Kick-off memo: servo electric linear actuator, 25 kN

Builders of small presses, lifting stations and test rigs keep asking for an electric actuator that they can order from our catalogue and bolt in. They want hydraulic-class force without a pump or oil. We expect to build 300 a year, to order. This is a middle-priced product: cost matters, but a failure in a customer's machine costs us more.

What it has to do:
- Push and pull with 25 kN over a stroke of 150 mm, at 60 mm/s or more under full force.
- Lift 1,500 kg vertically, and hold it when the power goes off.
- Last one million full double strokes with that load. Full force is for shorter duty.
- Report home and both ends of travel to a 24 V control.

What it has to fit:
- The customer's plate takes six M12 screws, in two rows of three. The rows are 162 mm apart, and the pitch within a row is 48.5 mm.
- Everything except the rod stays behind that mounting face.
- The load screws onto an M42 x 2 male thread with at least 65 mm of usable length. It must not turn the rod, nor the rod it.
- The customer's machine guides the load, so we plan for no side load.
- Retracted, the whole unit fits in 260 x 460 x 600 mm, the last figure along the stroke. The customer's cable plugs don't count.
- It weighs no more than 65 kg, so that a light shop hoist can place it.

Supply and surroundings:
- 220 V three-phase through a servo drive in the customer's cabinet, with a 2 kW motor at most.
- Workshop air with dust and splashes: IP54.
- Routine greasing must not need the actuator taken apart.

Processes, suppliers and the split between made and bought parts are open. Please come back with a layout, the sums behind it, and a plain verdict on each point above.

---

**What 25 kN and 1,500 kg ask for**

At 25 kN and 60 mm/s the rod delivers 1.5 kW, so a 2 kW motor leaves room for losses. A standard one gives 9.55 N m at 2,000 rpm. The lifted load is 1,500 x 9.81 = 14.7 kN, which sets the life. The drive will be limited to 1.5 times rated torque, so everything in the load path has to bear 38 kN, both ways.

**Turning 9.55 N m into 25 kN**

A ball screw with 10 mm lead behind a 5:1 reduction gives 2π x 9.55 x 5 x 0.85 / 0.010 = 25.5 kN, at 2,000 / 5 x 10 / 60 = 67 mm/s. A trapezoidal screw would hold the load by itself, but at an efficiency near 0.35 the same drive gives only 10.5 kN.

The screw is 40 mm in diameter. Its nut and its thrust bearings each take 60 kN for a million turns. At 14.7 kN that is (60 / 14.7)³ = 68 million turns, or 2.3 million double strokes of 30 turns. At 25.5 kN it drops to 13 million turns.

**Fitting it into 600 mm**

In line, the cylinder (459 mm), reducer (76), adapter (92) and motor with encoder (182) add up to 809 mm. So the drive is folded: the motor stands beside the cylinder, and a belt joins the two at the rear. Retracted height is then 545 mm. The motor's top ends 11 mm behind the mounting face.

Could the belt make the whole reduction? With an 8 mm pitch, a 22-tooth pulley needs a 110-tooth partner, 110 x 8 / π = 280 mm across. That is wider than the 260 mm allowed. A bought planetary reducer makes the 5:1, and the belt runs 1:1 on two 40-tooth pulleys.

With 180 mm between centres, an 85-tooth, 680 mm belt fits, and 44 mm stays free between reducer and bearing block for the tensioning screw.

**A belt that can be tensioned from outside**

At rated torque the screw gets 9.55 x 5 = 47.8 N m. On a pitch radius of 50.9 mm that is a pull of 940 N. The reducer slides 3 mm each way on the drive plate. A jack screw in the bearing block pushes it out to 700 N a span, and four M10 screws then clamp it to nut bars under the plate, tightened from above.

The pulleys are steel. The screw's key bears on its hub with 45 MPa at rated torque, and 68 at the limit. Their rims are separate pieces, so the belt can go on sideways.

**Where the thrust goes**

Two opposed 7306 B bearings hold the screw in the bearing block. In a pull they press on the block's shoulder, in a push on the retainer. Six M8 screws at 12 N m clamp the retainer with about 6 x 7.5 = 45 kN, against the 38 kN limit. Scatter in tightening can leave a quarter less, 34 kN, so a higher torque has to be worked out that bearings and threads can bear.

Four M12 screws at each end tie block, barrel, head and flange together. At 40 N m they clamp with 4 x 16.7 = 67 kN, and each bites at least 24 mm into the aluminium barrel.

The front flange is 32 mm of C45. At the limit each row of mounting screws takes 19.1 kN, 29 mm outside the tie screws. Across the 85 mm opening only 45 mm of width is left, so the stress is 19,100 x 29 / (45 x 32² / 6) = 72 MPa. Aluminium of the same thickness would bend three times as far.

The rod is a 56 mm C45 tube, bored to 42 mm so that the screw runs inside it. Its least section, at a thread relief, is 547 mm²: 70 MPa from the 38 kN limit alone, and 79 MPa from the joint's 43 kN of preload. It screws into the piston on M52 x 1.5, and the 42CrMo4 rod end screws into it on M48 x 1.5. Both joints are tightened to 450 N m, which gives 43 kN or more of preload, and are then locked.

**Keeping the rod from turning**

At rated torque the nut tries to turn the rod with 47.8 N m. Two acetal keys on the piston slide in keyways of the barrel, 52 mm from the axis, with 460 N each. A flat on the rod would do the same job, but a wiper can't seal on it.

A bronze bush in the head guides the rod, a wear band guides the piston, and an acetal bush keeps the screw's free end off the rod's bore.

**Ends of travel**

Magnets in the piston work three switches in the barrel's slots: home and two limits. The limits trip 1 mm past the stroke, 4 mm before a rubber buffer. Once a buffer has given 2 mm, metal meets metal.

The buffers suit a run-in at homing speed, 20 mm/s. From full speed it is the switches and the drive that must stop the rod. What a full-speed run-in does to stops, screw and bearings if a switch, the drive or the power fails is still open. It has to be worked out before release, and longer buffers fitted if they can't bear it. The wiring diagram and drive settings that come with the actuator put the limit switches on the drive's own limit inputs, which brake the motor at the torque limit whatever the customer's program does. All three switches are wired to the customer's 24 V control as well. At full speed the moving parts hold about 41 J: 29 on the motor's shaft, 9 in carrier, pulleys and screw, 3 in the load. The torque limit brakes with 1.5 x 9.55 x 5 x 2π / 0.010 = 45 kN at the rod, and a hanging load takes 14.7 of that, so the rod stops in 41 / (45 - 14.7) = 1.4 mm. If switch and drive need 10 ms to respond, that adds 0.7 mm. About 2 of the 4 mm are then used, which has to be tested.

**Holding without power**

A ball screw runs backwards under load, so the motor carries a 15 N m spring brake. Through the reducer and screw it holds 15 x 5 x 2π / 0.010 = 47 kN, three times the payload. It sits on the motor's side of the belt, so a broken belt drops the load. The instructions ask for a prop before anyone reaches under it. The screw also needs a brake of its own, and a sensor that drops it when the belt fails. Whether they fit into the 55 mm of height and 7 kg still free, and how far the load falls first, has to be checked.

**Making 300 a year**

Few pieces earn a mould at this volume. Block, head, plate and adapter are milled from 6061 and anodised. The flange is milled from steel plate. The barrel is worth an extrusion die, since its switch slots, side grooves and screw cores run its full length; bore and keyways are finished afterwards. The belt cover is sand-cast in A356, with 5 mm walls, 1.5° of draft and bosses for its six screws. Rod, rod end, piston, retainer, pulleys and bushes are turned; the pulleys' teeth and the acetal keys are milled. Rims are spun, and washers and nut bars are laser-cut.

Motor, reducer, ball screw, bearings, belt, seals and switches are bought.

**Cables**

No cable moves with the rod. The motor has one power and one encoder socket. The three switch leads run down the barrel to a junction box on the bearing block, which has a single M12 trunk socket.

**Assembly and service**

1. Bearings and retainer go into the block.
2. Piston, rod and rod end are joined, slid over the screw and bolted to the ball nut.
3. The screw's journal goes through the bearings and is locked with a nut.
4. Barrel, head and flange follow, with the rod retracted so that the bush centres the head.
5. Drive plate, reducer, pulleys, belt, adapter, motor, switches and cover finish the unit. Once the belt is set, the edges of the reducer's foot are wiped free of grease, and elastic sealant goes round the foot and its four washers. The cover goes on with a bead of the same sealant, laid inside its screws.

A nipple on the head greases the rod bush. The ball nut's own nipple stands behind a plug in the barrel when the rod is at home, 25 mm out. For a new belt, the cover and the lower rims come off, and the reducer is loosened and slid inward. Cover and foot are then sealed afresh.

**Check against the brief**

The model below still lacks the screw's brake and its sensor, and its size and mass don't count them. Both hold up its release.

- Force 25 kN: 25.5 kN calculated, at an assumed efficiency of 0.85. The margin is 2%, so to be tested.
- Stroke 150 mm: met, with 5 mm more to each buffer.
- Speed 60 mm/s: met, 67 mm/s.
- Lift and hold 1,500 kg: not met yet. The sums cover lifting, and holding on a sound belt, but a broken belt drops the load until the screw has its brake.
- One million double strokes: 2.3 million calculated on thrust alone. Belt pull loads the thrust bearings too, so to be tested. Wear of keys, wear band and rod bush over 300 km, and the lives of belt and reducer, must still be worked out.
- Home and end signals: home met, at 25 mm. The ends are missed on a normal stroke, as the end switches trip 1 mm past it. Two more switches, or the drive's position outputs, must report 0 and 150 mm.
- Mounting holes, and all but the rod behind the face: met, with six 13 mm holes, rows 162 mm apart, pitch 48.5 mm, and the motor 11 mm behind.
- M42 x 2 thread, 65 mm: met, 76 mm long.
- Rod kept from turning: met, by the two keys. At the torque limit each bears 690 N on about 100 mm², or 7 MPa; acetal yields near 65. A pin spanner holds the rod end while the load is screwed on.
- Size 260 x 460 x 600 mm: 228 x 418 x 545 mm with the socket caps on, but the screw's brake must still fit into the height: to be checked.
- Mass 65 kg: 58 kg, summed from the pieces. That is under the limit, but it is no weighing and doesn't count the screw's brake: to be tested on the first unit.
- Supply 220 V, 2 kW: met, by the motor's rating.
- IP54: to be tested. The cover's joint has no gasket, and grease alone wouldn't seal the reducer's sliding foot, so elastic sealant closes both once the belt is set, and again whenever the cover comes off or the reducer is moved. The foot reaches 71 mm from its axis and the plate's chamfered opening 68.5, so as drawn at least 2.5 mm of plate lies under the foot's edge. Sliding the reducer out takes that away on the side of the bearing block, and at the end of its 3 mm the bead has a gap of 0.5 mm to bridge there. The test has to cover that position too.
- Greasing without dismantling: met for rod bush and ball nut. Bore and keyways are greased only at assembly; how long that lasts isn't shown, and they may need a nipple.
- Cost: not costed; needs suppliers' prices and machining times before release.

Two more weak spots. At the torque limit the belt pulls 1,400 N, and its slack span falls to about zero, so it must be set tighter than 700 N a span, the bearings worked out for that, and tooth jump tested. And the encoder sits on the motor, so it doesn't see the belt stretch.

design.py (build123d, millimetres) builds the pieces and their assembly, and ends with product, the parts list, where each made piece names the folder of its shop programs. Its other words: bodies: what moves as one, the first standing still; joins: how the copies of a body hold; joints: a tree, each at 0 in the pose drawn; stops: copies that meet at the end of a range; couples: gears, screws, belts and cables; cables: drawn only; order: each copy with the way it comes from, and how far; show: about six seconds of the product at work; stands: false if it is held, hung or bolted down; mounted: what a wall, door or bench holds; in_place: wound, tied or threaded where it sits; carries: the load of its use; yearly: how many are made in a year; spec: the ratings, loads, sizes and flows of such a product; drives: what moves each axis; tools: tool points with their payload; unit: two parts of one bought reducer or screw. Part 1 of 2:

FILE: design.py
"""Folded servo electric cylinder: 25 kN, 150 mm stroke, front flange."""

import math

from build123d import *


# ---- Drive ----
STROKE, HOME, OVERTRAVEL, SQUEEZE = 150, 25, 5, 2  # a buffer gives by SQUEEZE, then metal meets metal
LEAD, MOTOR_NM, MOTOR_RPM, EFFICIENCY, TORQUE_LIMIT = 10, 9.55, 2000, 0.85, 1.5
MODULE, SUN_TEETH, PLANET_TEETH, RING_TEETH = 1.5, 18, 27, 72
RATIO = 1 + RING_TEETH / SUN_TEETH
THRUST = round(2 * math.pi * MOTOR_NM * RATIO * EFFICIENCY / LEAD * 1000, -2)
CENTRES = 180

# ---- Shop standards ----
LEAD_IN, PLAY, SEAT_PLAY, PRESS = 0.5, 0.05, 0.03, 0.08
LIP_GRIP, CASE_GRIP = 1.8, 0.3  # a free lip seal is this much under its shaft and over its seat
PITCH = {3: 0.5, 4: 0.7, 5: 0.8, 6: 1, 8: 1.25, 10: 1.5, 12: 1.75}
CORE = {3: 2.5, 4: 3.3, 5: 4.2, 6: 5, 8: 6.8, 10: 8.5, 12: 10.2}
CLEAR = {3: 3.4, 4: 4.5, 5: 5.5, 6: 6.6, 8: 9, 10: 11, 12: 13.5}
HEAD_D = {3: 5.5, 4: 7, 5: 8.5, 6: 10, 8: 13, 10: 16, 12: 18}
SOCKET_AF = {3: 2.5, 4: 3, 5: 4, 6: 5, 8: 6, 10: 8, 12: 10}
RUN_OUT = 3  # pitches of core hole under a blind thread

# ---- Drive plate and belt cover ----
PLATE_W, PLATE_L, PLATE_T, PLATE_R, PLATE_Y = 226, 418, 20, 20, -94
COVER_HOLES = [(x, PLATE_Y + y) for x in (-93, 93) for y in (-189, 0, 189)]
COVER_W, COVER_L, COVER_H, COVER_R = 212, 402, 66, 15
COVER_WALL, COVER_DRAFT, COVER_BOSS_D, COVER_FILLET = 5, 1.5, 20, 3
COVER_SINK_D, COVER_SINK = 14, 10
TENSION = 3  # the gearbox slides this far each way
NUT_BAR_W, NUT_BAR_L, NUT_BAR_T, NUT_BAR_R, NUT_BAR_WAIST_D = 24, 140, 10, 5, 116
JACK_L, JACK_Z, JACK_THREAD = 55, 10, 20  # the M8 jack screw that tensions the belt
HEX_HEAD = {8: (13, 5.3), 10: (16, 6.4)}  # ISO 4017: across flats, height
PLATE_SCREWS = [(x, y) for x in (-57, 57) for y in (-28, 28)]
DOWEL_AT, DOWEL_D, DOWEL_L, DOWEL_IN = (28, -57), 8, 24, 12  # both its holes are blind, so it can't drop onto the belt
DOWEL_STEPS = (DOWEL_D, DOWEL_IN + 1), (DOWEL_D - 0.2, DOWEL_IN + 3)

# ---- Bearing block ----
BLOCK_W, BLOCK_H, BLOCK_R = 130, 69, 8
TIE_HOLES = [(x, y) for x in (-52, 52) for y in (-52, 52)]
TIE_SINK_D, TIE_SINK, TIE_THREAD = 19, 13, 30
SIDE_HOLE_Y, SIDE_HOLE_Z, SIDE_THREAD = 32, 51, 14
# One 7306 B takes 60 kN along its axis for a million turns, as the ball nut does: both last 100 million at 13 kN.
THRUST_BEARING = (30, 72, 19)
BEARING_OUT, BEARING_RELIEF_D, BEARING_RELIEF = 8, 63, 1.5  # the pair stands out of the block and centres the retainer
SEAT_DEPTH = 2 * THRUST_BEARING[2] - BEARING_OUT
WELL_D, WELL_Z, LIP_D, LIP_H, THROAT_D, BLOCK_SPIGOT = 94, 38, 48, 4, 44, 3
NIPPLE_WAY_D, NIPPLE_WAY_Y = 16, 46  # room in the well for the ball nut's nipple
RETAINER_D, RETAINER_T, RETAINER_BORE, RETAINER_PCD = 106, 19.5, 54, 88
RETAINER_GAP = 0.5  # the retainer stands off the block, so its screws clamp the outer rings
RETAINER_CUP = BEARING_OUT - RETAINER_GAP
RETAINER_SINK_D, RETAINER_SINK, M8_THREAD = 14, 8.5, 21
SCREW_SEAL, SEAL_Z = (42, 62, 7), 3  # DIN 3760
SPACER_L, LOCKNUT = 13, (30, 45, 12)  # the nut stands clear under the retainer, open to hook spanner and key
REAR_BUFFER, FRONT_BUFFER = (LIP_D, 62, 8), (80, 94, 8)

# ---- Barrel ----
BARREL_W, BARREL_L, BARREL_R = 124, 224, 10
GROOVE_W, GROOVE_DEPTH, GROOVE_R = 32, 8, 1
SLOT_X, SLOT_W, SLOT_DEPTH = 29, 10, 4
PANEL_W, PANEL_DEPTH = 27, 1  # the shallow recess between the slots
T_NECK, T_LIP, T_W, T_DEPTH = 5.2, 1.5, 6.6, 5.5  # T-slot for cylinder switches
BORE_D, KEY_W, KEYWAY_TO = 100, 12, 55
SPIGOT_D = BORE_D - 2 * PLAY
PORT_D, PORT_PITCH, BREATHER_Z, FITTING_L = 10, 1, 212, 5.5

# ---- Guide head and front flange ----
HEAD_H, NOSE_D, NOSE_H = 36, 85, 9
NOTCH_W, NOTCH_H, NOTCH_DEPTH, NOTCH_R, NOTCH_BLEND = 14, 16, 13, 4.5, 3
HEAD_SPIGOT, HEAD_THROAT_D, WIPER, CROWN_ROOM_D = 4, 58, (56, 66, 7), 78
BUSH_D, BUSH_L, BUSH_Z, BUSH_GROOVE_W, BUSH_GROOVE, NIPPLE_THREAD = 64, 30, 6, 4, 0.8, 8
NOSE_FIT = NOSE_D - 2 * PLAY
FLANGE_L, FLANGE_W, FLANGE_T = 190, 130, 32
MOUNT_D, MOUNT_HOLES = 13, [(x, y) for x in (-81, 81) for y in (-48.5, 0, 48.5)]

# ---- Rod and rod end ----
ROD_D, ROD_L = 56, 232
ROD_GROUND_D = ROD_D - 2 * PLAY  # the chrome takes up half of this play
BUSH_BORE = ROD_D + 0.75 * PRESS  # the bush closes in to the rod's size as it is pressed home
# The least sections in pull are the rod's two thread reliefs, 547 and 614 mm2: 70 and 62 MPa at the torque limit.
ROD_BORE, JOINT_PITCH, JOINT_CHAMFER, RELIEF_W, RELIEF_R = 42, 1.5, 1.2, 3, 1
FOOT_D, FOOT_L, FOOT_NECK_D, FOOT_PILOT, FOOT_EDGE = 52, 17, 49.6, 3, 0.3  # the rod's thread in the piston
STUB_D, STUB_L, STUB_NECK_D, STUB_PILOT_D, STUB_PILOT = 48, 28, 45.6, 49, 10  # the rod end's thread in the rod
MOUTH_DEPTH, MOUTH_PILOT, MOUTH_RELIEF_D = STUB_L + 4, STUB_PILOT + 1, STUB_D + 0.4
LOCK_PIN_D, LOCK_PIN_L, LOCK_PIN_Z, LOCK_PIN_SINK = 5, 16, 5, 0.5  # through the rod into the stub
LOCK_L, LOCK_Z, DIMPLE_D, DIMPLE = 12, 7, 6.2, 1.5  # the M6 set screw that seats in the rod's foot
COLLAR_H, END_L, END_FILLET, END_CHAMFER = 8, 105, 3, 1.5
END_D, END_PITCH, END_THREAD = 42, 2, 76  # M42 x 2, ISO 4395 rod end
END_DEPTH, END_ROOT = 1.3, 0.3  # flanks to ISO 965 class 6g
CENTRE_D, CENTRE_DEPTH = 9, 14
# A DIN 1810 B 52-55 spanner steadies the rod while the load is screwed on; the jam nut is countered on the load.
SPANNER_D, SPANNER_DEPTH = 5.2, 6

# ---- Ball screw and piston
SCREW_D, BALL_D, TRACK_DEPTH, SCREW_COLLAR = 40, 6, 2.5, 10
TIP_D, TIP_L, TIP_PLAY, TIP_LEAD, TIP_VENT_D, TIP_VENT_PCD = 20, 12, 0.3, 15, 4, 33
TIP_STEP_D, TIP_STEP = 26, 4  # holds the tip bush off the screw's end, so its vents are open
NUT_D, NUT_L, NUT_FLANGE_D, NUT_FLANGE_T, NUT_FLATS, NUT_PCD = 63, 70, 93, 14, 70, 78  # DIN 69051-5
NUT_ANGLES, NUT_PORT_DEPTH = [side + a for side in (90, 270) for a in (-45, -15, 15, 45)], 8
PISTON_D, PISTON_L, PISTON_CROWN_D, PISTON_FLATS, FLATS_Z = 99, 77, 76, 75, 45
NUT_POCKET, POCKET_R = NUT_L - NUT_FLANGE_T + 2, 0.8
VENT_D, VENT_Y, VENT_DEPTH = 5, 12, 11  # the rod breathes into the barrel above the ball nut
BAND, BAND_Z = (97, BORE_D, 15), 17
KEY_L, KEY_R, KEY_SEAT, KEY_T, KEY_PLAY, KEY_SCREWS, KEY_SINK_D, KEY_SINK = 30, 3.5, 43, 11.5, 0.1, 14, 8, 5
KEY_Z, GREASE_D = 48.5, 3
MAGNET_D, MAGNET_L, MAGNET_R, MAGNET_DEPTH, MAGNET_ANGLES = 6, 15, 45, 18, (62, 118)  # magnetised along the stroke

# ---- Belt drive, HTD 8M
BELT_PITCH, BELT_W, BELT_BACK, BELT_LINE, TEETH = 8, 40, 2.4, 0.7, 40
PITCH_D = TEETH * BELT_PITCH / math.pi
PULLEY_D = PITCH_D - 2 * BELT_LINE
DRIVE_PHASE = 360 / TEETH * (CENTRES / BELT_PITCH % 1)
GAP_R, GAP_DEPTH, GAP_FLANK, TOOTH_TIP_R = 2.7, 3.6, 12, 0.8
PULLEY_FACE, PULLEY_STEP_D, PULLEY_SINK_D, PULLEY_SINK, HUB_L = 44, 70, 62, 10, 33
RIM_D, RIM_T, RIM_FLAT_D, RIM_FLARE, RIM_PCD, RIM_THREAD = 110, 2, 101, 12, 80, 10
PULLEY_L = PULLEY_FACE + 2 * RIM_T
SCREW_SEAT, DRIVE_SEAT = (25, 8, 7), (35, 10, 8)  # shaft, and its DIN 6885 key's width and height
# The screw's key bears on its steel hub with 45 MPa, and 68 at the torque limit.
HUB_PLAY, HUB_KEYWAY, SHAFT_KEY_L, END_WASHER = 0.01, 3.3, 28, (11, 44, 5)

# ---- Planetary gearbox, 142 frame, and motor adapter ----
GEAR_W, GEAR_H, GEAR_FOOT, GEAR_CORNER, FLUTE_FROM, FLUTE_R = 142, 76, 14, 7, 47, 14
GEAR_PCD, GEAR_WASHER = 165, (10.5, 20, 2)
GEAR_PILOT_D, GEAR_PILOT_H, INPUT_H, GEAR_ROOM_D = 130, 8, 40, 104
OUTPUT_BEARING, CARRIER_BEARING, INPUT_BEARING = (45, 85, 19), (50, 80, 16), (40, 68, 15)
OUTPUT_BEARING_Z, CARRIER_BEARING_Z, INPUT_BEARING_Z, OUTPUT_SEAL = 2, 76, 96, (45, 62, 8)
GEAR_Z, GEAR_FACE, BACKLASH, CARRIER_D, CARRIER_T, PIN_D, POST_D = 35, 24, 0.15, 98, 10, 16, 20
ORBIT = MODULE * (SUN_TEETH + PLANET_TEETH) / 2
SUN_SHAFT_D, CLAMP_D, CLAMP_H = 22, 72, 22
ADAPTER_H, ADAPTER_CORNER, CONE_D, CONE_H, CONE_SLOPE = 92, 9, 162, 48, 17
ADAPTER_PCD, ADAPTER_SINK_D, ADAPTER_SINK = 128, 11, 7
PLUG_D, PLUG_Y, PLUG_Z = 17, 27, 61

# ---- Servo motor, 130 frame ----
MOTOR_W, MOTOR_L, MOTOR_FLANGE, MOTOR_CORNER, SHIELD_T = 130, 146, 12, 14, 8
MOTOR_PILOT_D, MOTOR_PILOT_H, MOTOR_PCD, SHAFT_D, SHAFT_L = 110, 6, 145, 22, 55
RIB_GROOVES = [(-35, 3), (-28.5, 3), (-22, 3), (22, 4), (28.5, 6), (35, 9)]  # place along a face, depth
RIB_GROOVE_W, CUT_FROM, CUT_R = 3.5, 41, 14
FRAME_SCREWS, SHIELD_PIN = [(56, -34), (34, 56), (-56, 34), (-34, -56)], (-48, -28)
BOX_ROOT, BOX_OUT, BOX_W, BOX_TOP_W, BOX_Z, BOX_WALL = 60, 96, 52, 46, 84, 3
CAN_D, CAN_H, CAN_WALL, LID_T, LID_FLAT, EAR_D, EAR_H = 76, 32, 7, 3, 34, 12, 8
LID_SCREWS = [(0, 34), (34, 0), (0, -34), (-31, -15), (-31, 15)]
NECK_OUT, NECK_W, NECK_H, LUG_PCD, LUG_D, LUG_H = 62, 40, 32, 86, 12, 6
POWER_SOCKET, SIGNAL_SOCKET, SOCKET_FLANGE, SOCKET_L = (31, 38, 9), (27, 30, 7), 3, 18  # shell, flange, pins
STATOR_D, STATOR_BORE, STATOR_Z, STATOR_L, END_TURNS, SLOTS, POLES = 116, 66, 30, 60, 8, 12, 10
FRONT_BEARING, REAR_BEARING, MOTOR_SEAL = (25, 52, 15), (17, 40, 12), (25, 40, 6)
FRONT_BEARING_Z, REAR_BEARING_Z, BRAKE_D, BRAKE_Z = 3, 132, 92, 108
DISC_D, DISC_Z, BOARD_D, BOARD_Z, BOARD_T, POST_PCD = 40, 8, 58, 12, 1.6, 50

# ---- Switches on the back of the barrel
SWITCH_L, SWITCH_W, SWITCH_T, LEAD_D = 28, 5.1, 5.3, 2.6
# A magnet gives 6 mT along the slot and 1.6 in its side lobes, so a 2.8 mT switch is on once, SWITCH_REACH to each side.
SWITCH_REACH, LIMIT_PAST = 8, 1
SWITCH_AT = [(-SLOT_X, -LIMIT_PAST - SWITCH_REACH), (SLOT_X, HOME + SWITCH_REACH),
             (SLOT_X, STROKE + LIMIT_PAST + SWITCH_REACH)]  # slot and stroke of the middle: rear limit, home, front limit
CLIP_L, CLIP_T, CLIP_Z = 8, 1, (105, 150)
JUNCTION_L, JUNCTION_T, JUNCTION_H, JUNCTION_Z, JUNCTION_SCREWS = 76, 20, 22, 16, 64
PORTS, M8_PLUG_D, M8_PLUG_L = (-20, 0, 20), 10, 28

# ---- Heights above the floor ----
Z_PLATE = COVER_H
Z_BLOCK = Z_PLATE + PLATE_T
Z_BARREL = Z_BLOCK + BLOCK_H
Z_HEAD = Z_BARREL + BARREL_L
Z_FLANGE = Z_HEAD + HEAD_H
Z_NUT = Z_BLOCK + WELL_Z + REAR_BUFFER[2] + OVERTRAVEL
Z_PISTON = Z_NUT + NUT_FLANGE_T
Z_ROD = Z_PISTON + PISTON_L - FOOT_PILOT - FOOT_L
Z_ROD_END = Z_ROD + ROD_L
Z_TIP_BUSH = Z_ROD + STROKE + OVERTRAVEL + SQUEEZE + TIP_LEAD
Z_PULLEY = 9
Z_SHAFT_END = Z_PULLEY + PULLEY_SINK + 1
Z_SHOULDER = Z_PULLEY + PULLEY_SINK + HUB_L
Z_SHAFT_KEY = Z_SHAFT_END + SHAFT_KEY_L / 2 - LEAD_IN
Z_RETAINER = Z_BLOCK - RETAINER_GAP - RETAINER_T
Z_LOCKNUT = Z_BLOCK - BEARING_OUT - SPACER_L - LOCKNUT[2]
Z_ADAPTER = Z_BLOCK + GEAR_H
Z_MOTOR = Z_ADAPTER + ADAPTER_H
Z_CAN = Z_MOTOR + MOTOR_L

# The step above the piston's skirt lands on the block's spigot, and its crown in the guide head, each on 700 mm2 or more.
PISTON_SKIRT = Z_BARREL + BLOCK_SPIGOT - Z_PISTON + OVERTRAVEL + SQUEEZE
PISTON_SHOULDER = Z_HEAD - FRONT_BUFFER[2] - STROKE - OVERTRAVEL - Z_PISTON
MAGNET_Z = PISTON_SHOULDER - MAGNET_DEPTH
PORT_Z = Z_NUT + NUT_FLANGE_T / 2 + HOME - Z_BARREL  # at home, the ball nut's nipple stands behind the barrel's port

UP = (Align.CENTER, Align.CENTER, Align.MIN)
DOWN = (Align.CENTER, Align.CENTER, Align.MAX)
CUT = Mode.SUBTRACT


def polar(r, angle):
    return r * math.cos(math.radians(angle)), r * math.sin(math.radians(angle))


def circle_of(pcd, count, start=0):
    return [polar(pcd / 2, start + 360 * k / count) for k in range(count)]


RETAINER_HOLES, RIM_HOLES = circle_of(RETAINER_PCD, 6), circle_of(RIM_PCD, 4, 45)
ADAPTER_HOLES, MOTOR_HOLES = circle_of(ADAPTER_PCD, 4), circle_of(MOTOR_PCD, 4, 45)
GEAR_HOLES = circle_of(GEAR_PCD, 4, 45)
NUT_HOLES = [polar(NUT_PCD / 2, a) for a in NUT_ANGLES]
TIP_VENTS, LUGS = circle_of(TIP_VENT_PCD, 4), circle_of(LUG_PCD, 4, 45)
SLOT_PLACES = [(x, side) for x in (-SLOT_X, SLOT_X) for side in (-1, 1)]
MAGNET_PLACES = [polar(MAGNET_R, a) for a in MAGNET_ANGLES]
GEAR_HOLE_X = GEAR_HOLES[0][0]
NUT_BAR_HOLES = [(x, y) for x, y in GEAR_HOLES if x > 0]


def on_top(places, z):
    return [Pos(x, y, z) for x, y in places]


def from_below(places, z=0):
    return [Pos(x, y, z) * Rot(180, 0, 0) for x, y in places]


def facing(angle, r, z, aside=0):
    """A place at radius r that looks outward at that angle, its x axis upright."""
    return Rot(0, 0, angle) * Pos(r, aside, z) * Rot(0, 90, 0)


PISTON_VENTS = [facing(a, PISTON_FLATS / 2, NUT_POCKET - 1, VENT_Y) for a in (0, 180)]
LOCK_AT = facing(0, PISTON_FLATS / 2, Z_ROD + LOCK_Z - Z_PISTON)


def rims(builder, *circles):
    """The round edges of a part with these (diameter, z)."""
    return [e for e in builder.edges().filter_by(GeomType.CIRCLE)
            if any(abs(2 * e.radius - d) < 1e-3 and abs(e.arc_center.Z - z) < 1e-3 for d, z in circles)]


class Steps(BasePartObject):
    """A hole down from each place, in steps of (diameter, depth)."""

    def __init__(self, *steps):
        first, *rest = [Solid.make_cylinder(d / 2, depth, Plane((0, 0, 0), z_dir=(0, 0, -1))) for d, depth in steps]
        super().__init__(first.fuse(*rest) if rest else first, mode=CUT)


def tapped(d, depth):
    return (d, depth), (CORE[d], depth + RUN_OUT * PITCH[d])


def half_section(steps):
    """The half section of a turned piece from its (diameter, z) corners."""
    with BuildSketch(Plane.XZ) as sketch:
        with BuildLine():
            Polyline([(d / 2, z) for d, z in steps], close=True)
        make_face()
    return sketch.sketch


def cut_square(width, corner):
    with BuildSketch() as sketch:
        Rectangle(width, width)
        chamfer(sketch.vertices(), corner)
    return sketch.sketch


def helix_grooves(section, radius, lead, z, turns):
    """A right-hand groove that rises from z: one swept turn, repeated."""
    path = Edge.make_helix(lead, lead, radius)
    turn = Solid.sweep(section.face(), Wire([path]), is_frenet=True)
    return [Pos(0, 0, z + k * lead) * turn for k in range(turns)]


def make_ring(bore, outside, height, edge=0):
    with BuildPart() as ring:
        Cylinder(outside / 2, height, align=UP)
        Hole(bore / 2)
        if edge:
            chamfer(ring.edges().filter_by(GeomType.CIRCLE), edge)
    return ring.part


# ================= Made pieces =================

def cover_shape():
    with BuildPart() as shape:
        with BuildSketch(Plane.XY.offset(COVER_H)):
            with Locations((0, PLATE_Y)):
                RectangleRounded(COVER_W, COVER_L, COVER_R)
        extrude(amount=-COVER_H, taper=COVER_DRAFT)
        fillet(shape.edges().group_by(Axis.Z)[0], COVER_FILLET)
    return shape.part


def cover_hollow():
    """The room inside the cover, between its six screw bosses."""
    with BuildPart() as hollow:
        with BuildSketch(Plane.XY.offset(COVER_H)) as room:
            with Locations((0, PLATE_Y)):
                Rectangle(COVER_W - 2 * COVER_WALL, COVER_L - 2 * COVER_WALL)
            for x, y in COVER_HOLES:
                end = (y > PLATE_Y) - (y < PLATE_Y)
                with Locations((x + math.copysign(COVER_BOSS_D / 2, x), y + end * COVER_BOSS_D / 2)):
                    RectangleRounded(2 * COVER_BOSS_D, COVER_BOSS_D * (1 + abs(end)), COVER_BOSS_D / 2 - 1, mode=CUT)
            at_walls = room.vertices().group_by(Axis.X), room.vertices().group_by(Axis.Y)
            fillet([v for groups in at_walls for v in groups[0] + groups[-1]], 2 * COVER_FILLET)
        extrude(amount=COVER_WALL - COVER_H, taper=COVER_DRAFT)
        fillet(hollow.edges().group_by(Axis.Z)[0], COVER_FILLET)
    return hollow.part


def make_belt_cover():
    with BuildPart() as cover:
        add(cover_shape())
        add(cover_hollow(), mode=CUT)
        with Locations(from_below(COVER_HOLES)):
            Steps((COVER_SINK_D, COVER_SINK), (CLEAR[8], COVER_H))
    return cover.part


def make_drive_plate():
    with BuildPart() as plate:
        with BuildSketch():
            with Locations((0, PLATE_Y)):
                RectangleRounded(PLATE_W, PLATE_L, PLATE_R)
            Circle(RETAINER_D / 2, mode=CUT)
            with Locations((0, -CENTRES)):
                SlotCenterToCenter(2 * TENSION, GEAR_PILOT_D, rotation=90, mode=CUT)
        extrude(amount=PLATE_T)
        chamfer(plate.edges().filter_by(Plane.XY), LEAD_IN)
        with BuildSketch():
            with Locations([(x, y - CENTRES) for x, y in GEAR_HOLES]):
                SlotCenterToCenter(2 * TENSION, CLEAR[10], rotation=90)
        extrude(amount=PLATE_T, mode=CUT)
        with Locations(COVER_HOLES):
            Hole(8 / 2)
        with Locations(PLATE_SCREWS):
            Hole(CLEAR[8] / 2)
        with Locations(on_top([DOWEL_AT], PLATE_T)):
            Steps(*DOWEL_STEPS)
    return plate.part


def make_nut_bar():
    """Takes two of the gearbox's screws under the plate, and slides with them; its waist clears the pulley."""
    with BuildPart() as bar:
        with BuildSketch():
            with Locations((GEAR_HOLE_X, 0)):
                RectangleRounded(NUT_BAR_W, NUT_BAR_L, NUT_BAR_R)
            Circle(NUT_BAR_WAIST_D / 2, mode=CUT)
        extrude(amount=NUT_BAR_T)
        with Locations(NUT_BAR_HOLES):
            Hole(10 / 2)
    return bar.part


def make_bearing_block():
    seat_d, top = THRUST_BEARING[1], BLOCK_H + BLOCK_SPIGOT
    with BuildPart() as block:
        with BuildSketch():
            RectangleRounded(BLOCK_W, BLOCK_W, BLOCK_R)
        extrude(amount=BLOCK_H)
        chamfer(block.edges().filter_by(Plane.XY), LEAD_IN)
        Cylinder(SPIGOT_D / 2, top, align=UP)
        with Locations((0, 0, top)):
            Steps((WELL_D, top - WELL_Z))
        Cylinder(LIP_D / 2, WELL_Z + LIP_H, align=UP)
        with Locations(from_below([(0, 0)])):
            Steps((seat_d, SEAT_DEPTH), (BEARING_RELIEF_D, SEAT_DEPTH + BEARING_RELIEF), (THROAT_D, top))
        chamfer(rims(block, (seat_d, 0), (SPIGOT_D, top)), LEAD_IN)
        with Locations((0, NIPPLE_WAY_Y, top)):
            Steps((NIPPLE_WAY_D, top - WELL_Z))
        with Locations(from_below(TIE_HOLES)):
            Steps((TIE_SINK_D, TIE_SINK), (CLEAR[12], BLOCK_H))
        with Locations(from_below(RETAINER_HOLES + PLATE_SCREWS)):
            Steps(*tapped(8, M8_THREAD))
        with Locations(from_below([DOWEL_AT])):
            Steps(*DOWEL_STEPS)
        with Locations([facing(a, BLOCK_W / 2, SIDE_HOLE_Z, y) for a in (0, 180) for y in (-SIDE_HOLE_Y, SIDE_HOLE_Y)]):
            Steps(*tapped(12, SIDE_THREAD))
        with Locations([facing(90, BLOCK_W / 2, JUNCTION_Z, s * JUNCTION_SCREWS / 2) for s in (-1, 1)]):
            Steps(*tapped(4, RIM_THREAD))
        with Locations(facing(270, BLOCK_W / 2, JACK_Z)):
            Steps(*tapped(8, JACK_THREAD))
    return block.part


def make_retainer():
    outside, floor = RETAINER_D - 2 * PLAY, RETAINER_T - RETAINER_CUP
    with BuildPart() as retainer:
        Cylinder(outside / 2, RETAINER_T, align=UP)
        with Locations((0, 0, RETAINER_T)):
            Steps((THRUST_BEARING[1], RETAINER_CUP), (SCREW_SEAL[1], RETAINER_T - SEAL_Z), (RETAINER_BORE, RETAINER_T))
        chamfer(rims(retainer, (outside, 0), (outside, RETAINER_T), (THRUST_BEARING[1], RETAINER_T), (SCREW_SEAL[1], floor)), LEAD_IN)
        with Locations(from_below(RETAINER_HOLES)):
            Steps((RETAINER_SINK_D, RETAINER_SINK), (CLEAR[8], RETAINER_T))
    return retainer.part


def make_spacer():
    return make_ring(THRUST_BEARING[0] + PLAY, SCREW_SEAL[0], SPACER_L, LEAD_IN)


def barrel_section(bore, key_w, key_to):
    face = BARREL_W / 2
    with BuildSketch() as sketch:
        RectangleRounded(BARREL_W, BARREL_W, BARREL_R)
        with Locations((-face, 0), (face, 0)):
            RectangleRounded(2 * GROOVE_DEPTH, GROOVE_W, GROOVE_R, mode=CUT)
        with Locations((0, -face), (0, face)):
            Rectangle(PANEL_W, 2 * PANEL_DEPTH, mode=CUT)
        for x, side in SLOT_PLACES:
            with Locations((x, side * face)):
                Rectangle(SLOT_W, 2 * SLOT_DEPTH, mode=CUT)
                Rectangle(T_NECK, 2 * (SLOT_DEPTH + T_DEPTH), mode=CUT)
            with Locations((x, side * (face - SLOT_DEPTH - (T_LIP + T_DEPTH) / 2))):
                Rectangle(T_W, T_DEPTH - T_LIP, mode=CUT)
        Circle(bore / 2, mode=CUT)
        Rectangle(key_w, 2 * key_to, mode=CUT)
        with Locations(TIE_HOLES):
            Circle(CORE[12] / 2, mode=CUT)
    return sketch.sketch


def make_barrel():
    with BuildPart() as barrel:
        extrude(barrel_section(BORE_D, KEY_W, KEYWAY_TO), BARREL_L)
        for z, way in ((0, 1), (BARREL_L, -1)):
            revolve(half_section([(0, z), (BORE_D + 4 * LEAD_IN, z), (BORE_D - 4 * LEAD_IN, z + way * 4 * LEAD_IN),
                                  (0, z + way * 4 * LEAD_IN)]), Axis.Z, mode=CUT)
        with Locations(from_below(TIE_HOLES) + on_top(TIE_HOLES, BARREL_L)):
            Steps((12, TIE_THREAD))
        for d, z in ((PORT_D, PORT_Z), (6, BREATHER_Z)):
            with Locations(facing(90, BARREL_W / 2, z)):
                Steps((d, BARREL_W / 2 - KEYWAY_TO))
    return barrel.part


def head_notch():
    """Where one of the barrel's slots runs out."""
    with BuildPart() as notch:
        with BuildSketch():
            RectangleRounded(NOTCH_W, 2 * NOTCH_DEPTH, NOTCH_R)
        extrude(amount=NOTCH_H)
        fillet(notch.edges().group_by(Axis.Z)[-1], NOTCH_BLEND)
    return notch.part


def make_guide_head():
    top = HEAD_H + NOSE_H
    with BuildPart() as head:
        with BuildSketch():
            RectangleRounded(BLOCK_W, BLOCK_W, BLOCK_R)
        extrude(amount=HEAD_H)
        chamfer(head.edges().filter_by(Plane.XY), LEAD_IN)
        Cylinder(NOSE_FIT / 2, top, align=UP)
        Cylinder(SPIGOT_D / 2, HEAD_SPIGOT, align=DOWN)
        Steps((FRONT_BUFFER[1], HEAD_SPIGOT))
        with Locations(from_below([(0, 0)])):
            Steps((CROWN_ROOM_D, BUSH_Z), (BUSH_D, BUSH_Z + BUSH_L), (HEAD_THROAT_D, top))
        with Locations((0, 0, top)):
            Steps(WIPER[1:])
        chamfer(rims(head, (BUSH_D, BUSH_Z), (SPIGOT_D, -HEAD_SPIGOT), (NOSE_FIT, top), (WIPER[1], top)), LEAD_IN)
        with Locations(TIE_HOLES):
            Hole(CLEAR[12] / 2)
        with Locations([(x, side * BLOCK_W / 2) for x, side in SLOT_PLACES]):
            add(head_notch(), mode=CUT)
        with Locations(facing(90, BLOCK_W / 2, BUSH_Z + BUSH_L / 2)):  # grease way to the bush
            Steps((6, NIPPLE_THREAD), (CORE[6], BLOCK_W / 2))
    return head.part


def make_rod_bush():
    """Grease runs round the outer groove, and through two holes into the inner one."""
    outside = BUSH_D + PRESS
    with BuildPart() as bush:
        add(make_ring(BUSH_BORE, outside, BUSH_L, LEAD_IN))
        with BuildSketch(Plane.XZ):
            with Locations([(d / 2, BUSH_L / 2) for d in (BUSH_BORE, outside)]):
                Rectangle(2 * BUSH_GROOVE, BUSH_GROOVE_W)
        revolve(axis=Axis.Z, mode=CUT)
        with Locations(facing(90, BUSH_D, BUSH_L / 2)):
            Hole(GREASE_D / 2)
    return bush.part


def make_front_flange():
    with BuildPart() as flange:
        Box(FLANGE_L, FLANGE_W, FLANGE_T, align=UP)
        Hole(NOSE_D / 2)
        with Locations(MOUNT_HOLES):
            Hole(MOUNT_D / 2)
        with Locations(on_top(TIE_HOLES, FLANGE_T)):
            Steps((TIE_SINK_D, TIE_SINK), (CLEAR[12], FLANGE_T))
        chamfer(flange.edges().group_by(Axis.Z)[-1], LEAD_IN)
        chamfer(flange.faces().sort_by(Axis.Z)[0].outer_wire().edges() + rims(flange, (NOSE_D, 0)), LEAD_IN)
    return flange.part


def make_piston():
    """The rod screws into its crown. At the torque limit the wall round the ball nut bears 45 MPa, and its fillet 105."""
    with BuildPart() as piston:
        revolve(half_section([
            (0, 0), (NUT_FLANGE_D, 0), (NUT_FLANGE_D, PISTON_SKIRT), (PISTON_D, PISTON_SKIRT),
            (PISTON_D, BAND_Z), (BAND[0], BAND_Z), (BAND[0], BAND_Z + BAND[2]), (PISTON_D, BAND_Z + BAND[2]),
            (PISTON_D, PISTON_SHOULDER), (PISTON_CROWN_D, PISTON_SHOULDER), (PISTON_CROWN_D, PISTON_L), (0, PISTON_L)]), Axis.Z)
        with Locations(from_below([(0, 0)])):
            Steps((NUT_D, NUT_POCKET), (FOOT_D, PISTON_L))
        with Locations((0, 0, PISTON_L)):
            Steps((ROD_D, FOOT_PILOT))
        fillet(rims(piston, (NUT_D, NUT_POCKET)), POCKET_R)
        chamfer(rims(piston, (NUT_D, 0), (PISTON_D, PISTON_SHOULDER), (PISTON_CROWN_D, PISTON_L), (ROD_D, PISTON_L)), LEAD_IN)
        with Locations([(s * (PISTON_FLATS + PISTON_D) / 2, 0, FLATS_Z) for s in (-1, 1)]):  # the vise holds it here
            Box(PISTON_D, PISTON_D, PISTON_L, align=UP, mode=CUT)
        with Locations(from_below(NUT_HOLES)):
            Steps(*tapped(8, M8_THREAD))
        for angle in (90, 270):
            with BuildSketch(Plane(facing(angle, KEY_SEAT, KEY_Z))):
                RectangleRounded(KEY_L, KEY_W, KEY_R)
            extrude(amount=KEY_T, mode=CUT)
            with Locations([facing(angle, KEY_SEAT, KEY_Z + s * KEY_SCREWS / 2) for s in (-1, 1)]):
                Steps((4, KEY_SEAT - NUT_D / 2 + 1))
        with Locations(on_top(MAGNET_PLACES, PISTON_SHOULDER)):
            Steps((MAGNET_D + 0.1, MAGNET_DEPTH))
        with Locations(PISTON_VENTS):
            Steps((VENT_D, VENT_DEPTH))
            with Locations((0, 0, -VENT_DEPTH)):  # the drill's point
                Cone(0, VENT_D / 2, 0.3 * VENT_D, align=DOWN, mode=CUT)
        with Locations(LOCK_AT):
            Steps((6, PISTON_FLATS / 2))
    return piston.part


def make_guide_key():
    with BuildPart() as key:
        with BuildSketch():
            RectangleRounded(KEY_L - KEY_PLAY, KEY_W - KEY_PLAY, KEY_R)
        extrude(amount=KEY_T)
        chamfer(key.edges().group_by(Axis.Z)[-1], LEAD_IN)
        with Locations([(s * KEY_SCREWS / 2, 0, KEY_T) for s in (-1, 1)]):
            Steps((KEY_SINK_D, KEY_SINK), (CLEAR[4], KEY_T))
    return key.part


def make_rod():
    neck = FOOT_L - RELIEF_W
    with BuildPart() as rod:
        revolve(half_section([
            (ROD_BORE, 0), (FOOT_D, 0), (FOOT_D, neck), (FOOT_NECK_D, neck), (FOOT_NECK_D, FOOT_L), (ROD_GROUND_D, FOOT_L),
            (ROD_GROUND_D, ROD_L), (ROD_BORE, ROD_L)]), Axis.Z)
        with Locations((0, 0, ROD_L)):
            Steps((STUB_PILOT_D, MOUTH_PILOT), (STUB_D, MOUTH_DEPTH))
        with Locations((0, 0, ROD_L - MOUTH_DEPTH + RELIEF_W)):
            Steps((MOUTH_RELIEF_D, RELIEF_W))
        fillet(rims(rod, (FOOT_NECK_D, neck), (FOOT_NECK_D, FOOT_L)), RELIEF_R)
        chamfer(rims(rod, (FOOT_D, 0)), JOINT_CHAMFER)
        chamfer(rims(rod, (ROD_GROUND_D, FOOT_L)), FOOT_EDGE)
        chamfer(rims(rod, (ROD_BORE, 0), (ROD_GROUND_D, ROD_L), (STUB_PILOT_D, ROD_L)), LEAD_IN)
        with Locations(facing(0, FOOT_D / 2, LOCK_Z)):
            Steps((DIMPLE_D, DIMPLE))
        with Locations(facing(0, ROD_D / 2, ROD_L - LOCK_PIN_Z)):
            Steps((LOCK_PIN_D, ROD_D / 2))
    return rod.part


def end_thread_section():
    flank = math.tan(math.radians(30)) * (END_DEPTH + 0.1)
    root, crest = END_D / 2 - END_DEPTH, END_D / 2 + 0.1
    with BuildSketch(Plane.XZ) as sketch:
        Polygon((root, -END_ROOT / 2), (crest, -END_ROOT / 2 - flank), (crest, END_ROOT / 2 + flank), (root, END_ROOT / 2), align=None)
    return sketch.sketch


def make_rod_end():
    pilot_d, neck = STUB_PILOT_D - SEAT_PLAY, -STUB_PILOT - RELIEF_W
    with BuildPart() as end:
        revolve(half_section([
            (0, -STUB_L), (STUB_D, -STUB_L), (STUB_D, neck), (STUB_NECK_D, neck), (STUB_NECK_D, -STUB_PILOT), (pilot_d, -STUB_PILOT),
            (pilot_d, 0), (ROD_GROUND_D, 0), (ROD_GROUND_D, COLLAR_H), (END_D, COLLAR_H), (END_D, END_L), (0, END_L)]), Axis.Z)
        fillet(rims(end, (END_D, COLLAR_H)), END_FILLET)
        fillet(rims(end, (STUB_NECK_D, neck), (STUB_NECK_D, -STUB_PILOT)), RELIEF_R)
        chamfer(rims(end, (END_D, END_L)), END_CHAMFER)
        chamfer(rims(end, (STUB_D, -STUB_L)), JOINT_CHAMFER)
        chamfer(rims(end, (ROD_GROUND_D, 0), (ROD_GROUND_D, COLLAR_H)), LEAD_IN)
        with Locations((0, 0, END_L)):
            Steps((CENTRE_D, CENTRE_DEPTH))
        with Locations(facing(90, ROD_D / 2, COLLAR_H / 2)):
            Steps((SPANNER_D, SPANNER_DEPTH))
        with Locations(facing(0, ROD_D / 2, -LOCK_PIN_Z)):
            Steps((LOCK_PIN_D, LOCK_PIN_L + 2))
        add(helix_grooves(end_thread_section(), END_D / 2, END_PITCH, END_L - END_THREAD, END_THREAD // END_PITCH), mode=CUT)
    return end.part


def make_tip_bush():
    with BuildPart() as bush:
        add(make_ring(TIP_D, ROD_BORE - TIP_PLAY, TIP_L, LEAD_IN))
        with Locations(TIP_VENTS):
            Hole(TIP_VENT_D / 2)
    return bush.part


def make_rear_buffer():
    return make_ring(*REAR_BUFFER)


def make_front_buffer():
    return make_ring(*FRONT_BUFFER)


def gap_corners(clear=0):
    """An HTD tooth gap under a land along the y axis, as a vee whose point is rounded; less a clearance, the belt's tooth."""
    flank = math.radians(GAP_FLANK)
    point = GAP_R - GAP_DEPTH - (GAP_R - clear) / math.sin(flank)
    half_width = (1 - point) * math.tan(flank)
    return [(1, -half_width), (point, 0), (1, half_width)]


def tooth_shape(clear=0):
    with BuildSketch() as sketch:
        Polygon(*gap_corners(clear)[::-1], align=None)
        fillet(sketch.vertices().sort_by(Axis.X)[0], GAP_R - clear)
    return sketch.sketch


def pulley_section(phase):
    with BuildSketch() as sketch:
        with Locations(Rot(0, 0, phase)):
            Circle(PULLEY_D / 2)
        with PolarLocations(PULLEY_D / 2, TEETH, phase):
            add(tooth_shape(), mode=CUT)
        fillet([v for v in sketch.vertices() if math.hypot(v.X, v.Y) > PULLEY_D / 2 - PLAY], TOOTH_TIP_R)
    return sketch.sketch


def make_pulley(shaft_d, key_w, key_h, phase=0):
    hub_top = PULLEY_SINK + HUB_L
    with BuildPart() as pulley:
        extrude(Pos(0, 0, RIM_T) * pulley_section(phase), PULLEY_FACE)
        Cylinder((PULLEY_STEP_D - 4 * PLAY) / 2, PULLEY_L, align=UP)
        with Locations(from_below([(0, 0)])):
            Steps((PULLEY_SINK_D, PULLEY_SINK), (shaft_d, PULLEY_L))
        with Locations((0, 0, PULLEY_L)):
            Steps((PULLEY_SINK_D, PULLEY_L - hub_top))
        chamfer(rims(pulley, (shaft_d, hub_top)), LEAD_IN)
        with Locations((0, 0, PULLEY_SINK)):
            Box(shaft_d / 2 + HUB_KEYWAY, key_w, HUB_L, align=(Align.MIN, Align.CENTER, Align.MIN), mode=CUT)
        with Locations(from_below(RIM_HOLES, RIM_T) + on_top(RIM_HOLES, RIM_T + PULLEY_FACE)):
            Steps(*tapped(4, RIM_THREAD))
    return pulley.part


def make_screw_pulley():
    return make_pulley(*SCREW_SEAT)


def make_drive_pulley():
    return make_pulley(*DRIVE_SEAT, DRIVE_PHASE)


def rim_profile():
    """The rim's outer face as (radius, z): flat, then flared away from the belt."""
    rise = (RIM_D - RIM_FLAT_D) / 2 * math.tan(math.radians(RIM_FLARE))
    return [(PULLEY_STEP_D / 2, RIM_T), (RIM_FLAT_D / 2, RIM_T), (RIM_D / 2, RIM_T + rise)]


def make_pulley_rim():
    bore, bend, edge = rim_profile()
    out, down = polar(RIM_T, RIM_FLARE - 90)
    belt_side = [(edge[0] + out, edge[1] + down), (bend[0] + RIM_T * math.tan(math.radians(RIM_FLARE / 2)), 0), (bore[0], 0)]
    with BuildPart() as rim:
        revolve(half_section([(2 * r, z) for r, z in [bore, bend, edge, *belt_side]]), Axis.Z)
        with Locations(RIM_HOLES):
            Hole(CLEAR[4] / 2)
    return rim.part


def make_end_washer():
    return make_ring(*END_WASHER)


def make_motor_adapter():
    flare_d = CONE_D + 2 * CONE_H * math.tan(math.radians(CONE_SLOPE))
    with BuildPart() as adapter:
        extrude(cut_square(GEAR_W, ADAPTER_CORNER), ADAPTER_H)
        chamfer(adapter.edges().group_by(Axis.Z)[-1], LEAD_IN)
        revolve(half_section([(CONE_D, 0), (2 * GEAR_W, 0), (2 * GEAR_W, CONE_H), (flare_d, CONE_H)]), Axis.Z, mode=CUT)
        Hole(MOTOR_PILOT_D / 2)
        chamfer(rims(adapter, (MOTOR_PILOT_D, 0), (MOTOR_PILOT_D, ADAPTER_H)), LEAD_IN)
        with Locations(on_top(ADAPTER_HOLES, ADAPTER_H)):
            Steps((ADAPTER_SINK_D, ADAPTER_SINK), (CLEAR[6], ADAPTER_H))
        with Locations(on_top(MOTOR_HOLES, ADAPTER_H)):
            Steps(*tapped(8, M8_THREAD))
        with Locations(facing(180, GEAR_W / 2, PLUG_Z, -PLUG_Y)):
            Steps((PLUG_D, GEAR_W / 4))
    return adapter.part


# ================= Bought parts =================

def make_cap_screw(d, length):
    with BuildPart() as screw:
        Cylinder(HEAD_D[d] / 2, d, align=UP)
        chamfer(rims(screw, (HEAD_D[d], d)), d / 10)
        Cylinder(d / 2, length, align=DOWN)
        chamfer(rims(screw, (d, -length)), min(0.6, 0.12 * d))
        with BuildSketch(Plane.XY.offset(d)):
            RegularPolygon(SOCKET_AF[d] / 2, 6, major_radius=False)
        extrude(amount=-0.55 * d, mode=CUT)
    return screw.part


def make_button_screw(d, length, head_d, head_h, socket):
    with BuildPart() as screw:
        Cylinder(head_d / 2, head_h, align=UP)
        fillet(rims(screw, (head_d, head_h)), 0.8 * head_h)
        Cylinder(d / 2, length, align=DOWN)
        with BuildSketch(Plane.XY.offset(head_h)):
            RegularPolygon(socket / 2, 6, major_radius=False)
        extrude(amount=-0.6 * head_h, mode=CUT)
    return screw.part


def make_hex_screw(d, length):
    flats, height = HEX_HEAD[d]
    with BuildPart() as screw:
        with BuildSketch():
            RegularPolygon(flats / 2, 6, major_radius=False)
        extrude(amount=height)
        Cylinder(d / 2, length, align=DOWN)
        chamfer(rims(screw, (d, -length)), 0.6)
    return screw.part


def make_hex_nut(d, flats, height):
    with BuildPart() as nut:
        with BuildSketch():
            RegularPolygon(flats / 2, 6, major_radius=False)
        extrude(amount=height)
        Hole(d / 2)
    return nut.part


def make_set_screw(d, length):
    with BuildPart() as screw:
        Cylinder(d / 2, length, align=DOWN)
        chamfer(rims(screw, (d, -length)), d / 10)
        with BuildSketch():
            RegularPolygon(d / 4, 6, major_radius=False)
        extrude(amount=-0.6 * d, mode=CUT)
    return screw.part


def make_dowel(d, length):
    with BuildPart() as dowel:
        Cylinder(d / 2, length, align=UP)
        chamfer(dowel.edges().filter_by(GeomType.CIRCLE), d / 10)
    return dowel.part


def make_magnet():
    with BuildPart() as magnet:
        Cylinder(MAGNET_D / 2, MAGNET_L, align=UP)
    return magnet.part


def make_shaft_key(shaft_d, width, height):
    with BuildPart() as key:
        Box(SHAFT_KEY_L, width, height, align=UP)
    return key.part


def key_floor(shaft_d, width, height):
    """How far the floor of a shaft's keyway lies from its axis."""
    return shaft_d / 2 + 3 - height


def keyway_section(width):
    """A shaft's keyway: open at the shaft's end, round beyond the key."""
    with BuildSketch() as sketch:
        SlotCenterToCenter(SHAFT_KEY_L, width)
    return sketch.sketch


def ball_size(bore, outside, width):
    return min(0.28 * (outside - bore), 0.6 * width)


def make_inner_ring(bore, outside, width):
    """A bearing's inner ring with its balls."""
    ball, pitch_d = ball_size(bore, outside, width), (bore + outside) / 2
    with BuildPart() as ring:
        add(make_ring(bore, pitch_d - 0.6 * ball, width, LEAD_IN))
        with Locations((0, 0, width / 2)), PolarLocations(pitch_d / 2, int(2.4 * pitch_d / ball)):
            Sphere(ball / 2)
    return ring.part


def make_outer_ring(bore, outside, width):
    """A bearing's outer ring with its race and shields."""
    ball, pitch_d = ball_size(bore, outside, width), (bore + outside) / 2
    with BuildPart() as ring:
        add(make_ring(pitch_d + 0.6 * ball, outside, width, LEAD_IN))
        with Locations((0, 0, width / 2)):
            Torus(pitch_d / 2, ball / 2 + PLAY, mode=CUT)
        with Locations((0, 0, 1), (0, 0, width - 2)):
            add(make_ring(pitch_d - 0.6 * ball + 2 * PLAY, outside - 2, 1))
    return ring.part


def make_lip_seal(bore, outside, width):
    lip_d, case_d = bore - LIP_GRIP, outside + CASE_GRIP
    with BuildPart() as seal:
        revolve(half_section([(case_d, 0), (case_d, width), (outside - 3, width), (outside - 3, 2), (bore + 4, 2),
                              (bore + 3, width), (bore, width), (lip_d, width - 1), (lip_d, width - 2), (bore + 1, 0)]), Axis.Z)
    return seal.part


def make_locknut():
    with BuildPart() as nut:
        add(make_ring(*LOCKNUT, LEAD_IN))
        with PolarLocations(LOCKNUT[1] / 2, 4):
            Box(4, 5, LOCKNUT[2], align=UP, mode=CUT)
        with Locations([facing(a, LOCKNUT[1] / 2, LOCKNUT[2] / 2) for a in (45, 165, 285)]):  # sockets of the locking screws
            Steps((4, 0.5), (2, 2.5))
    return nut.part


def track_section():
    with BuildSketch(Plane.XZ) as sketch:
        with Locations(((SCREW_D + BALL_D) / 2 - TRACK_DEPTH, 0)):
            Circle(BALL_D / 2)
    return sketch.sketch


def make_ball_screw():
    """Drawn at its height in the cylinder."""
    seat_d, journal_d, shoulder = SCREW_SEAT[0] - HUB_PLAY, THRUST_BEARING[0], Z_BLOCK + SEAT_DEPTH
    step, top = Z_TIP_BUSH - TIP_STEP, Z_TIP_BUSH + TIP_L
    with BuildPart() as screw:
        revolve(half_section([
            (0, Z_SHAFT_END), (seat_d, Z_SHAFT_END), (seat_d, Z_SHOULDER), (journal_d, Z_SHOULDER), (journal_d, shoulder),
            (SCREW_D, shoulder), (SCREW_D, step), (TIP_STEP_D, step), (TIP_STEP_D, Z_TIP_BUSH), (TIP_D - PLAY, Z_TIP_BUSH),
            (TIP_D - PLAY, top), (0, top)]), Axis.Z)
        chamfer(rims(screw, (seat_d, Z_SHAFT_END), (TIP_D - PLAY, top)), LEAD_IN)
        extrude(facing(0, key_floor(*SCREW_SEAT), Z_SHAFT_KEY) * keyway_section(SCREW_SEAT[1]), SCREW_SEAT[2], mode=CUT)
        with Locations(from_below([(0, 0)], Z_SHAFT_END)):
            Steps(*tapped(10, 24))
        with Locations((0, 0, top)):
            Steps(*tapped(8, 18))
        start = shoulder + SCREW_COLLAR
        add(helix_grooves(track_section(), SCREW_D / 2, LEAD, start, int((step - start - BALL_D) / LEAD)), mode=CUT)
    return screw.part


def make_ball_nut():
    with BuildPart() as nut:
        with BuildSketch():
            Circle(NUT_FLANGE_D / 2)
            Rectangle(NUT_FLATS, NUT_FLANGE_D + 1, mode=Mode.INTERSECT)
        extrude(amount=NUT_FLANGE_T)
        Cylinder((NUT_D - PLAY) / 2, NUT_L, align=UP)
        chamfer(rims(nut, (NUT_D - PLAY, NUT_L)), LEAD_IN)
        Hole(SCREW_D / 2 + PLAY)
        with Locations(NUT_HOLES):
            Hole(CLEAR[8] / 2)
        with Locations(facing(90, NUT_FLANGE_D / 2, NUT_FLANGE_T / 2)):  # its M8 x 1 grease port
            Steps((8, NUT_PORT_DEPTH), (GREASE_D, NUT_FLANGE_D / 2))
    return nut.part


def belt_teeth():
    """Where each tooth stands on the belt's inner face, its x axis pointing outward."""
    half_turn, places = TEETH * BELT_PITCH / 2, []
    for k in range(round(2 * (half_turn + CENTRES) / BELT_PITCH)):
        run, along = divmod(k * BELT_PITCH, half_turn + CENTRES)
        end = Pos(0, -CENTRES * run) * Rot(0, 0, 180 * run + 180 * min(along / half_turn, 1))
        places.append(end * Pos(PULLEY_D / 2, max(along - half_turn, 0)))
    return places


def make_belt():
    with BuildPart() as belt:
        with BuildSketch():
            with Locations((0, -CENTRES / 2)):
                SlotCenterToCenter(CENTRES, PULLEY_D + 2 * BELT_BACK, rotation=90)
                SlotCenterToCenter(CENTRES, PULLEY_D + PLAY, rotation=90, mode=CUT)
            with Locations(belt_teeth()):
                add(tooth_shape(0.2))
        extrude(amount=BELT_W)
    return belt.part


def gear_section(teeth, tip=1.0, root=1.25, thicker=-BACKLASH):
    """Involute teeth of 20 degrees, the first on the x axis."""
    pitch_r = MODULE * teeth / 2
    base_r, tip_r, root_r = pitch_r * math.cos(math.radians(20)), pitch_r + tip * MODULE, pitch_r - root * MODULE

    def half_angle(r):
        lean = math.acos(min(base_r / r, 1))
        return 90 / teeth + math.degrees(thicker / 2 / pitch_r + math.tan(math.radians(20)) - math.tan(lean) + lean) - 20

    rise, fall = ([polar(r, s * half_angle(r)) for r in (root_r, pitch_r, tip_r)] for s in (-1, 1))
    with BuildLine() as tooth:
        ThreePointArc(*rise)
        Line(rise[2], fall[2])
        ThreePointArc(*fall)
        Line(fall[0], polar(root_r, 360 / teeth - half_angle(root_r)))
    with BuildSketch() as sketch:
        make_face([Rot(0, 0, 360 * k / teeth) * edge for k in range(teeth) for edge in tooth.edges()])
    return sketch.sketch

def make_gearbox_housing():
    """The housing, with the ring gear's teeth cut in it."""
    with BuildPart() as housing:
        extrude(cut_square(GEAR_W, GEAR_CORNER), GEAR_H)
        with BuildSketch(Plane.XY.offset(GEAR_FOOT)):
            with GridLocations(2 * FLUTE_FROM + GEAR_W, 2 * FLUTE_FROM + GEAR_W, 2, 2):
                RectangleRounded(GEAR_W, GEAR_W, FLUTE_R)
        extrude(amount=GEAR_H, mode=CUT)
        with Locations((0, 0, GEAR_FOOT)):  # the body is turned round beside its flutes
            add(make_ring(CONE_D, 2 * GEAR_W, GEAR_H), mode=CUT)
        Cylinder((GEAR_PILOT_D - 2 * PLAY) / 2, GEAR_PILOT_H, align=DOWN)
        chamfer(rims(housing, (GEAR_PILOT_D - 2 * PLAY, -GEAR_PILOT_H)), LEAD_IN)
        with Locations((0, 0, GEAR_H)):
            Steps((GEAR_ROOM_D, GEAR_H - OUTPUT_BEARING_Z - OUTPUT_BEARING[2]), (OUTPUT_BEARING[1], GEAR_H - OUTPUT_BEARING_Z),
                  (OUTPUT_BEARING[1] - 10, GEAR_H), (OUTPUT_SEAL[1], GEAR_H + GEAR_PILOT_H))
        with Locations(GEAR_HOLES):
            Hole(CLEAR[10] / 2)
        with Locations(on_top(ADAPTER_HOLES, GEAR_H)):
            Steps(*tapped(6, 18))
        extrude(Pos(0, 0, GEAR_Z - 1) * gear_section(RING_TEETH, 1.25, 0.9, BACKLASH), GEAR_FACE + 2, mode=CUT)
    return housing.part


def make_gearbox_lid():
    seat = CARRIER_BEARING[2]
    with BuildPart() as lid:
        Cylinder((MOTOR_PILOT_D - PLAY) / 2, INPUT_H, align=UP)
        Cylinder(GEAR_ROOM_D / 2, 4, align=DOWN)
        chamfer(rims(lid, (MOTOR_PILOT_D - PLAY, INPUT_H)), LEAD_IN)
        with Locations(from_below([(0, 0)], -4)):
            Steps((CARRIER_BEARING[1], 4 + seat), (INPUT_BEARING[1] - 6, INPUT_H))
        with Locations((0, 0, INPUT_H)):
            Steps((INPUT_BEARING[1], GEAR_H + INPUT_H - INPUT_BEARING_Z))
    return lid.part


def make_planet_carrier():
    """The carrier with its planet pins and the output shaft."""
    seat_d, end, shoulder = DRIVE_SEAT[0] - HUB_PLAY, Z_SHAFT_END - Z_BLOCK, Z_SHOULDER - Z_BLOCK
    lower, upper = GEAR_Z - 2 * PLAY, GEAR_Z + GEAR_FACE + 2 * PLAY
    ledge, top = OUTPUT_BEARING_Z + OUTPUT_BEARING[2], CARRIER_BEARING_Z + CARRIER_BEARING[2]
    with BuildPart() as carrier:
        revolve(half_section([
            (0, end), (seat_d, end), (seat_d, shoulder), (OUTPUT_BEARING[0], shoulder), (OUTPUT_BEARING[0], ledge),
            (OUTPUT_BEARING[0] + 8, ledge), (OUTPUT_BEARING[0] + 8, lower - CARRIER_T), (CARRIER_D, lower - CARRIER_T),
            (CARRIER_D, lower), (0, lower)]), Axis.Z)
        with Locations(on_top(circle_of(2 * ORBIT, 3), lower)):
            Cylinder((PIN_D - PLAY) / 2, upper - lower, align=UP)
        with Locations(on_top(circle_of(CARRIER_D - POST_D - 2, 3, 60), lower)):
            Cylinder(POST_D / 2, upper - lower, align=UP)
        revolve(half_section([
            (SUN_SHAFT_D + 12, upper), (CARRIER_D, upper), (CARRIER_D, upper + CARRIER_T), (CARRIER_BEARING[0] + 6, upper + CARRIER_T),
            (CARRIER_BEARING[0] + 6, CARRIER_BEARING_Z), (CARRIER_BEARING[0], CARRIER_BEARING_Z), (CARRIER_BEARING[0], top),
            (SUN_SHAFT_D + 12, top)]), Axis.Z)
        chamfer(rims(carrier, (seat_d, end)), LEAD_IN)
        extrude(facing(0, key_floor(*DRIVE_SEAT), Z_SHAFT_KEY - Z_BLOCK) * keyway_section(DRIVE_SEAT[1]), DRIVE_SEAT[2], mode=CUT)
        with Locations(from_below([(0, 0)], end)):
            Steps(*tapped(10, 24))
    return carrier.part


def make_planet():
    with BuildPart() as planet:
        extrude(gear_section(PLANET_TEETH), GEAR_FACE)
        Hole(PIN_D / 2)
    return planet.part


def make_sun_hub():
    """The sun gear on the slit hub that clamps the motor's shaft."""
    clamp_z, ledge = GEAR_H + PLUG_Z, INPUT_BEARING_Z + INPUT_BEARING[2]
    top, floor = clamp_z + CLAMP_H / 2, GEAR_H + ADAPTER_H - SHAFT_L - 1
    with BuildPart() as sun:
        extrude(Pos(0, 0, GEAR_Z) * gear_section(SUN_TEETH), GEAR_FACE)
        revolve(half_section([
            (0, GEAR_Z + GEAR_FACE), (SUN_SHAFT_D, GEAR_Z + GEAR_FACE), (SUN_SHAFT_D, INPUT_BEARING_Z),
            (INPUT_BEARING[0], INPUT_BEARING_Z), (INPUT_BEARING[0], ledge), (INPUT_BEARING[0] + 5, ledge),
            (INPUT_BEARING[0] + 5, top - CLAMP_H), (CLAMP_D, top - CLAMP_H), (CLAMP_D, top),
            (SHAFT_D, top), (SHAFT_D, floor), (0, floor)]), Axis.Z)
        chamfer(rims(sun, (SHAFT_D, top)), LEAD_IN)
        with Locations((0, CLAMP_D / 2, top)):
            Box(2, CLAMP_D, CLAMP_H + 8, align=DOWN, mode=CUT)
        with Locations(facing(180, CLAMP_D / 2, clamp_z, -PLUG_Y)):
            Steps((HEAD_D[8] + 1, CLAMP_D / 2 - 9), (CLEAR[8], CLAMP_D / 2), (8, CLAMP_D))
    return sun.part


def make_plug():
    with BuildPart() as plug:
        Cylinder(PLUG_D / 2 - 0.3, 8, align=DOWN)
        with Locations((0, 0, -2), (0, 0, -5)):
            Cylinder(PLUG_D / 2 + PLAY, 1.5, align=DOWN)
        Cylinder(PLUG_D / 2 + 1, 0.8, align=UP)
        with Locations(from_below([(0, 0)], -8)):
            Steps((PLUG_D - 3, 7))
    return plug.part


def motor_section():
    with BuildSketch() as sketch:
        Rectangle(MOTOR_W, MOTOR_W)
        with GridLocations(2 * CUT_FROM + MOTOR_W, 2 * CUT_FROM + MOTOR_W, 2, 2):
            RectangleRounded(MOTOR_W, MOTOR_W, CUT_R, mode=CUT)
        for y, depth in RIB_GROOVES:  # the face with the terminal box is plain
            with PolarLocations(MOTOR_W / 2, 3, -90, 270), Locations((0, y)):
                SlotOverall(2 * depth, RIB_GROOVE_W, mode=CUT)
    return sketch.sketch
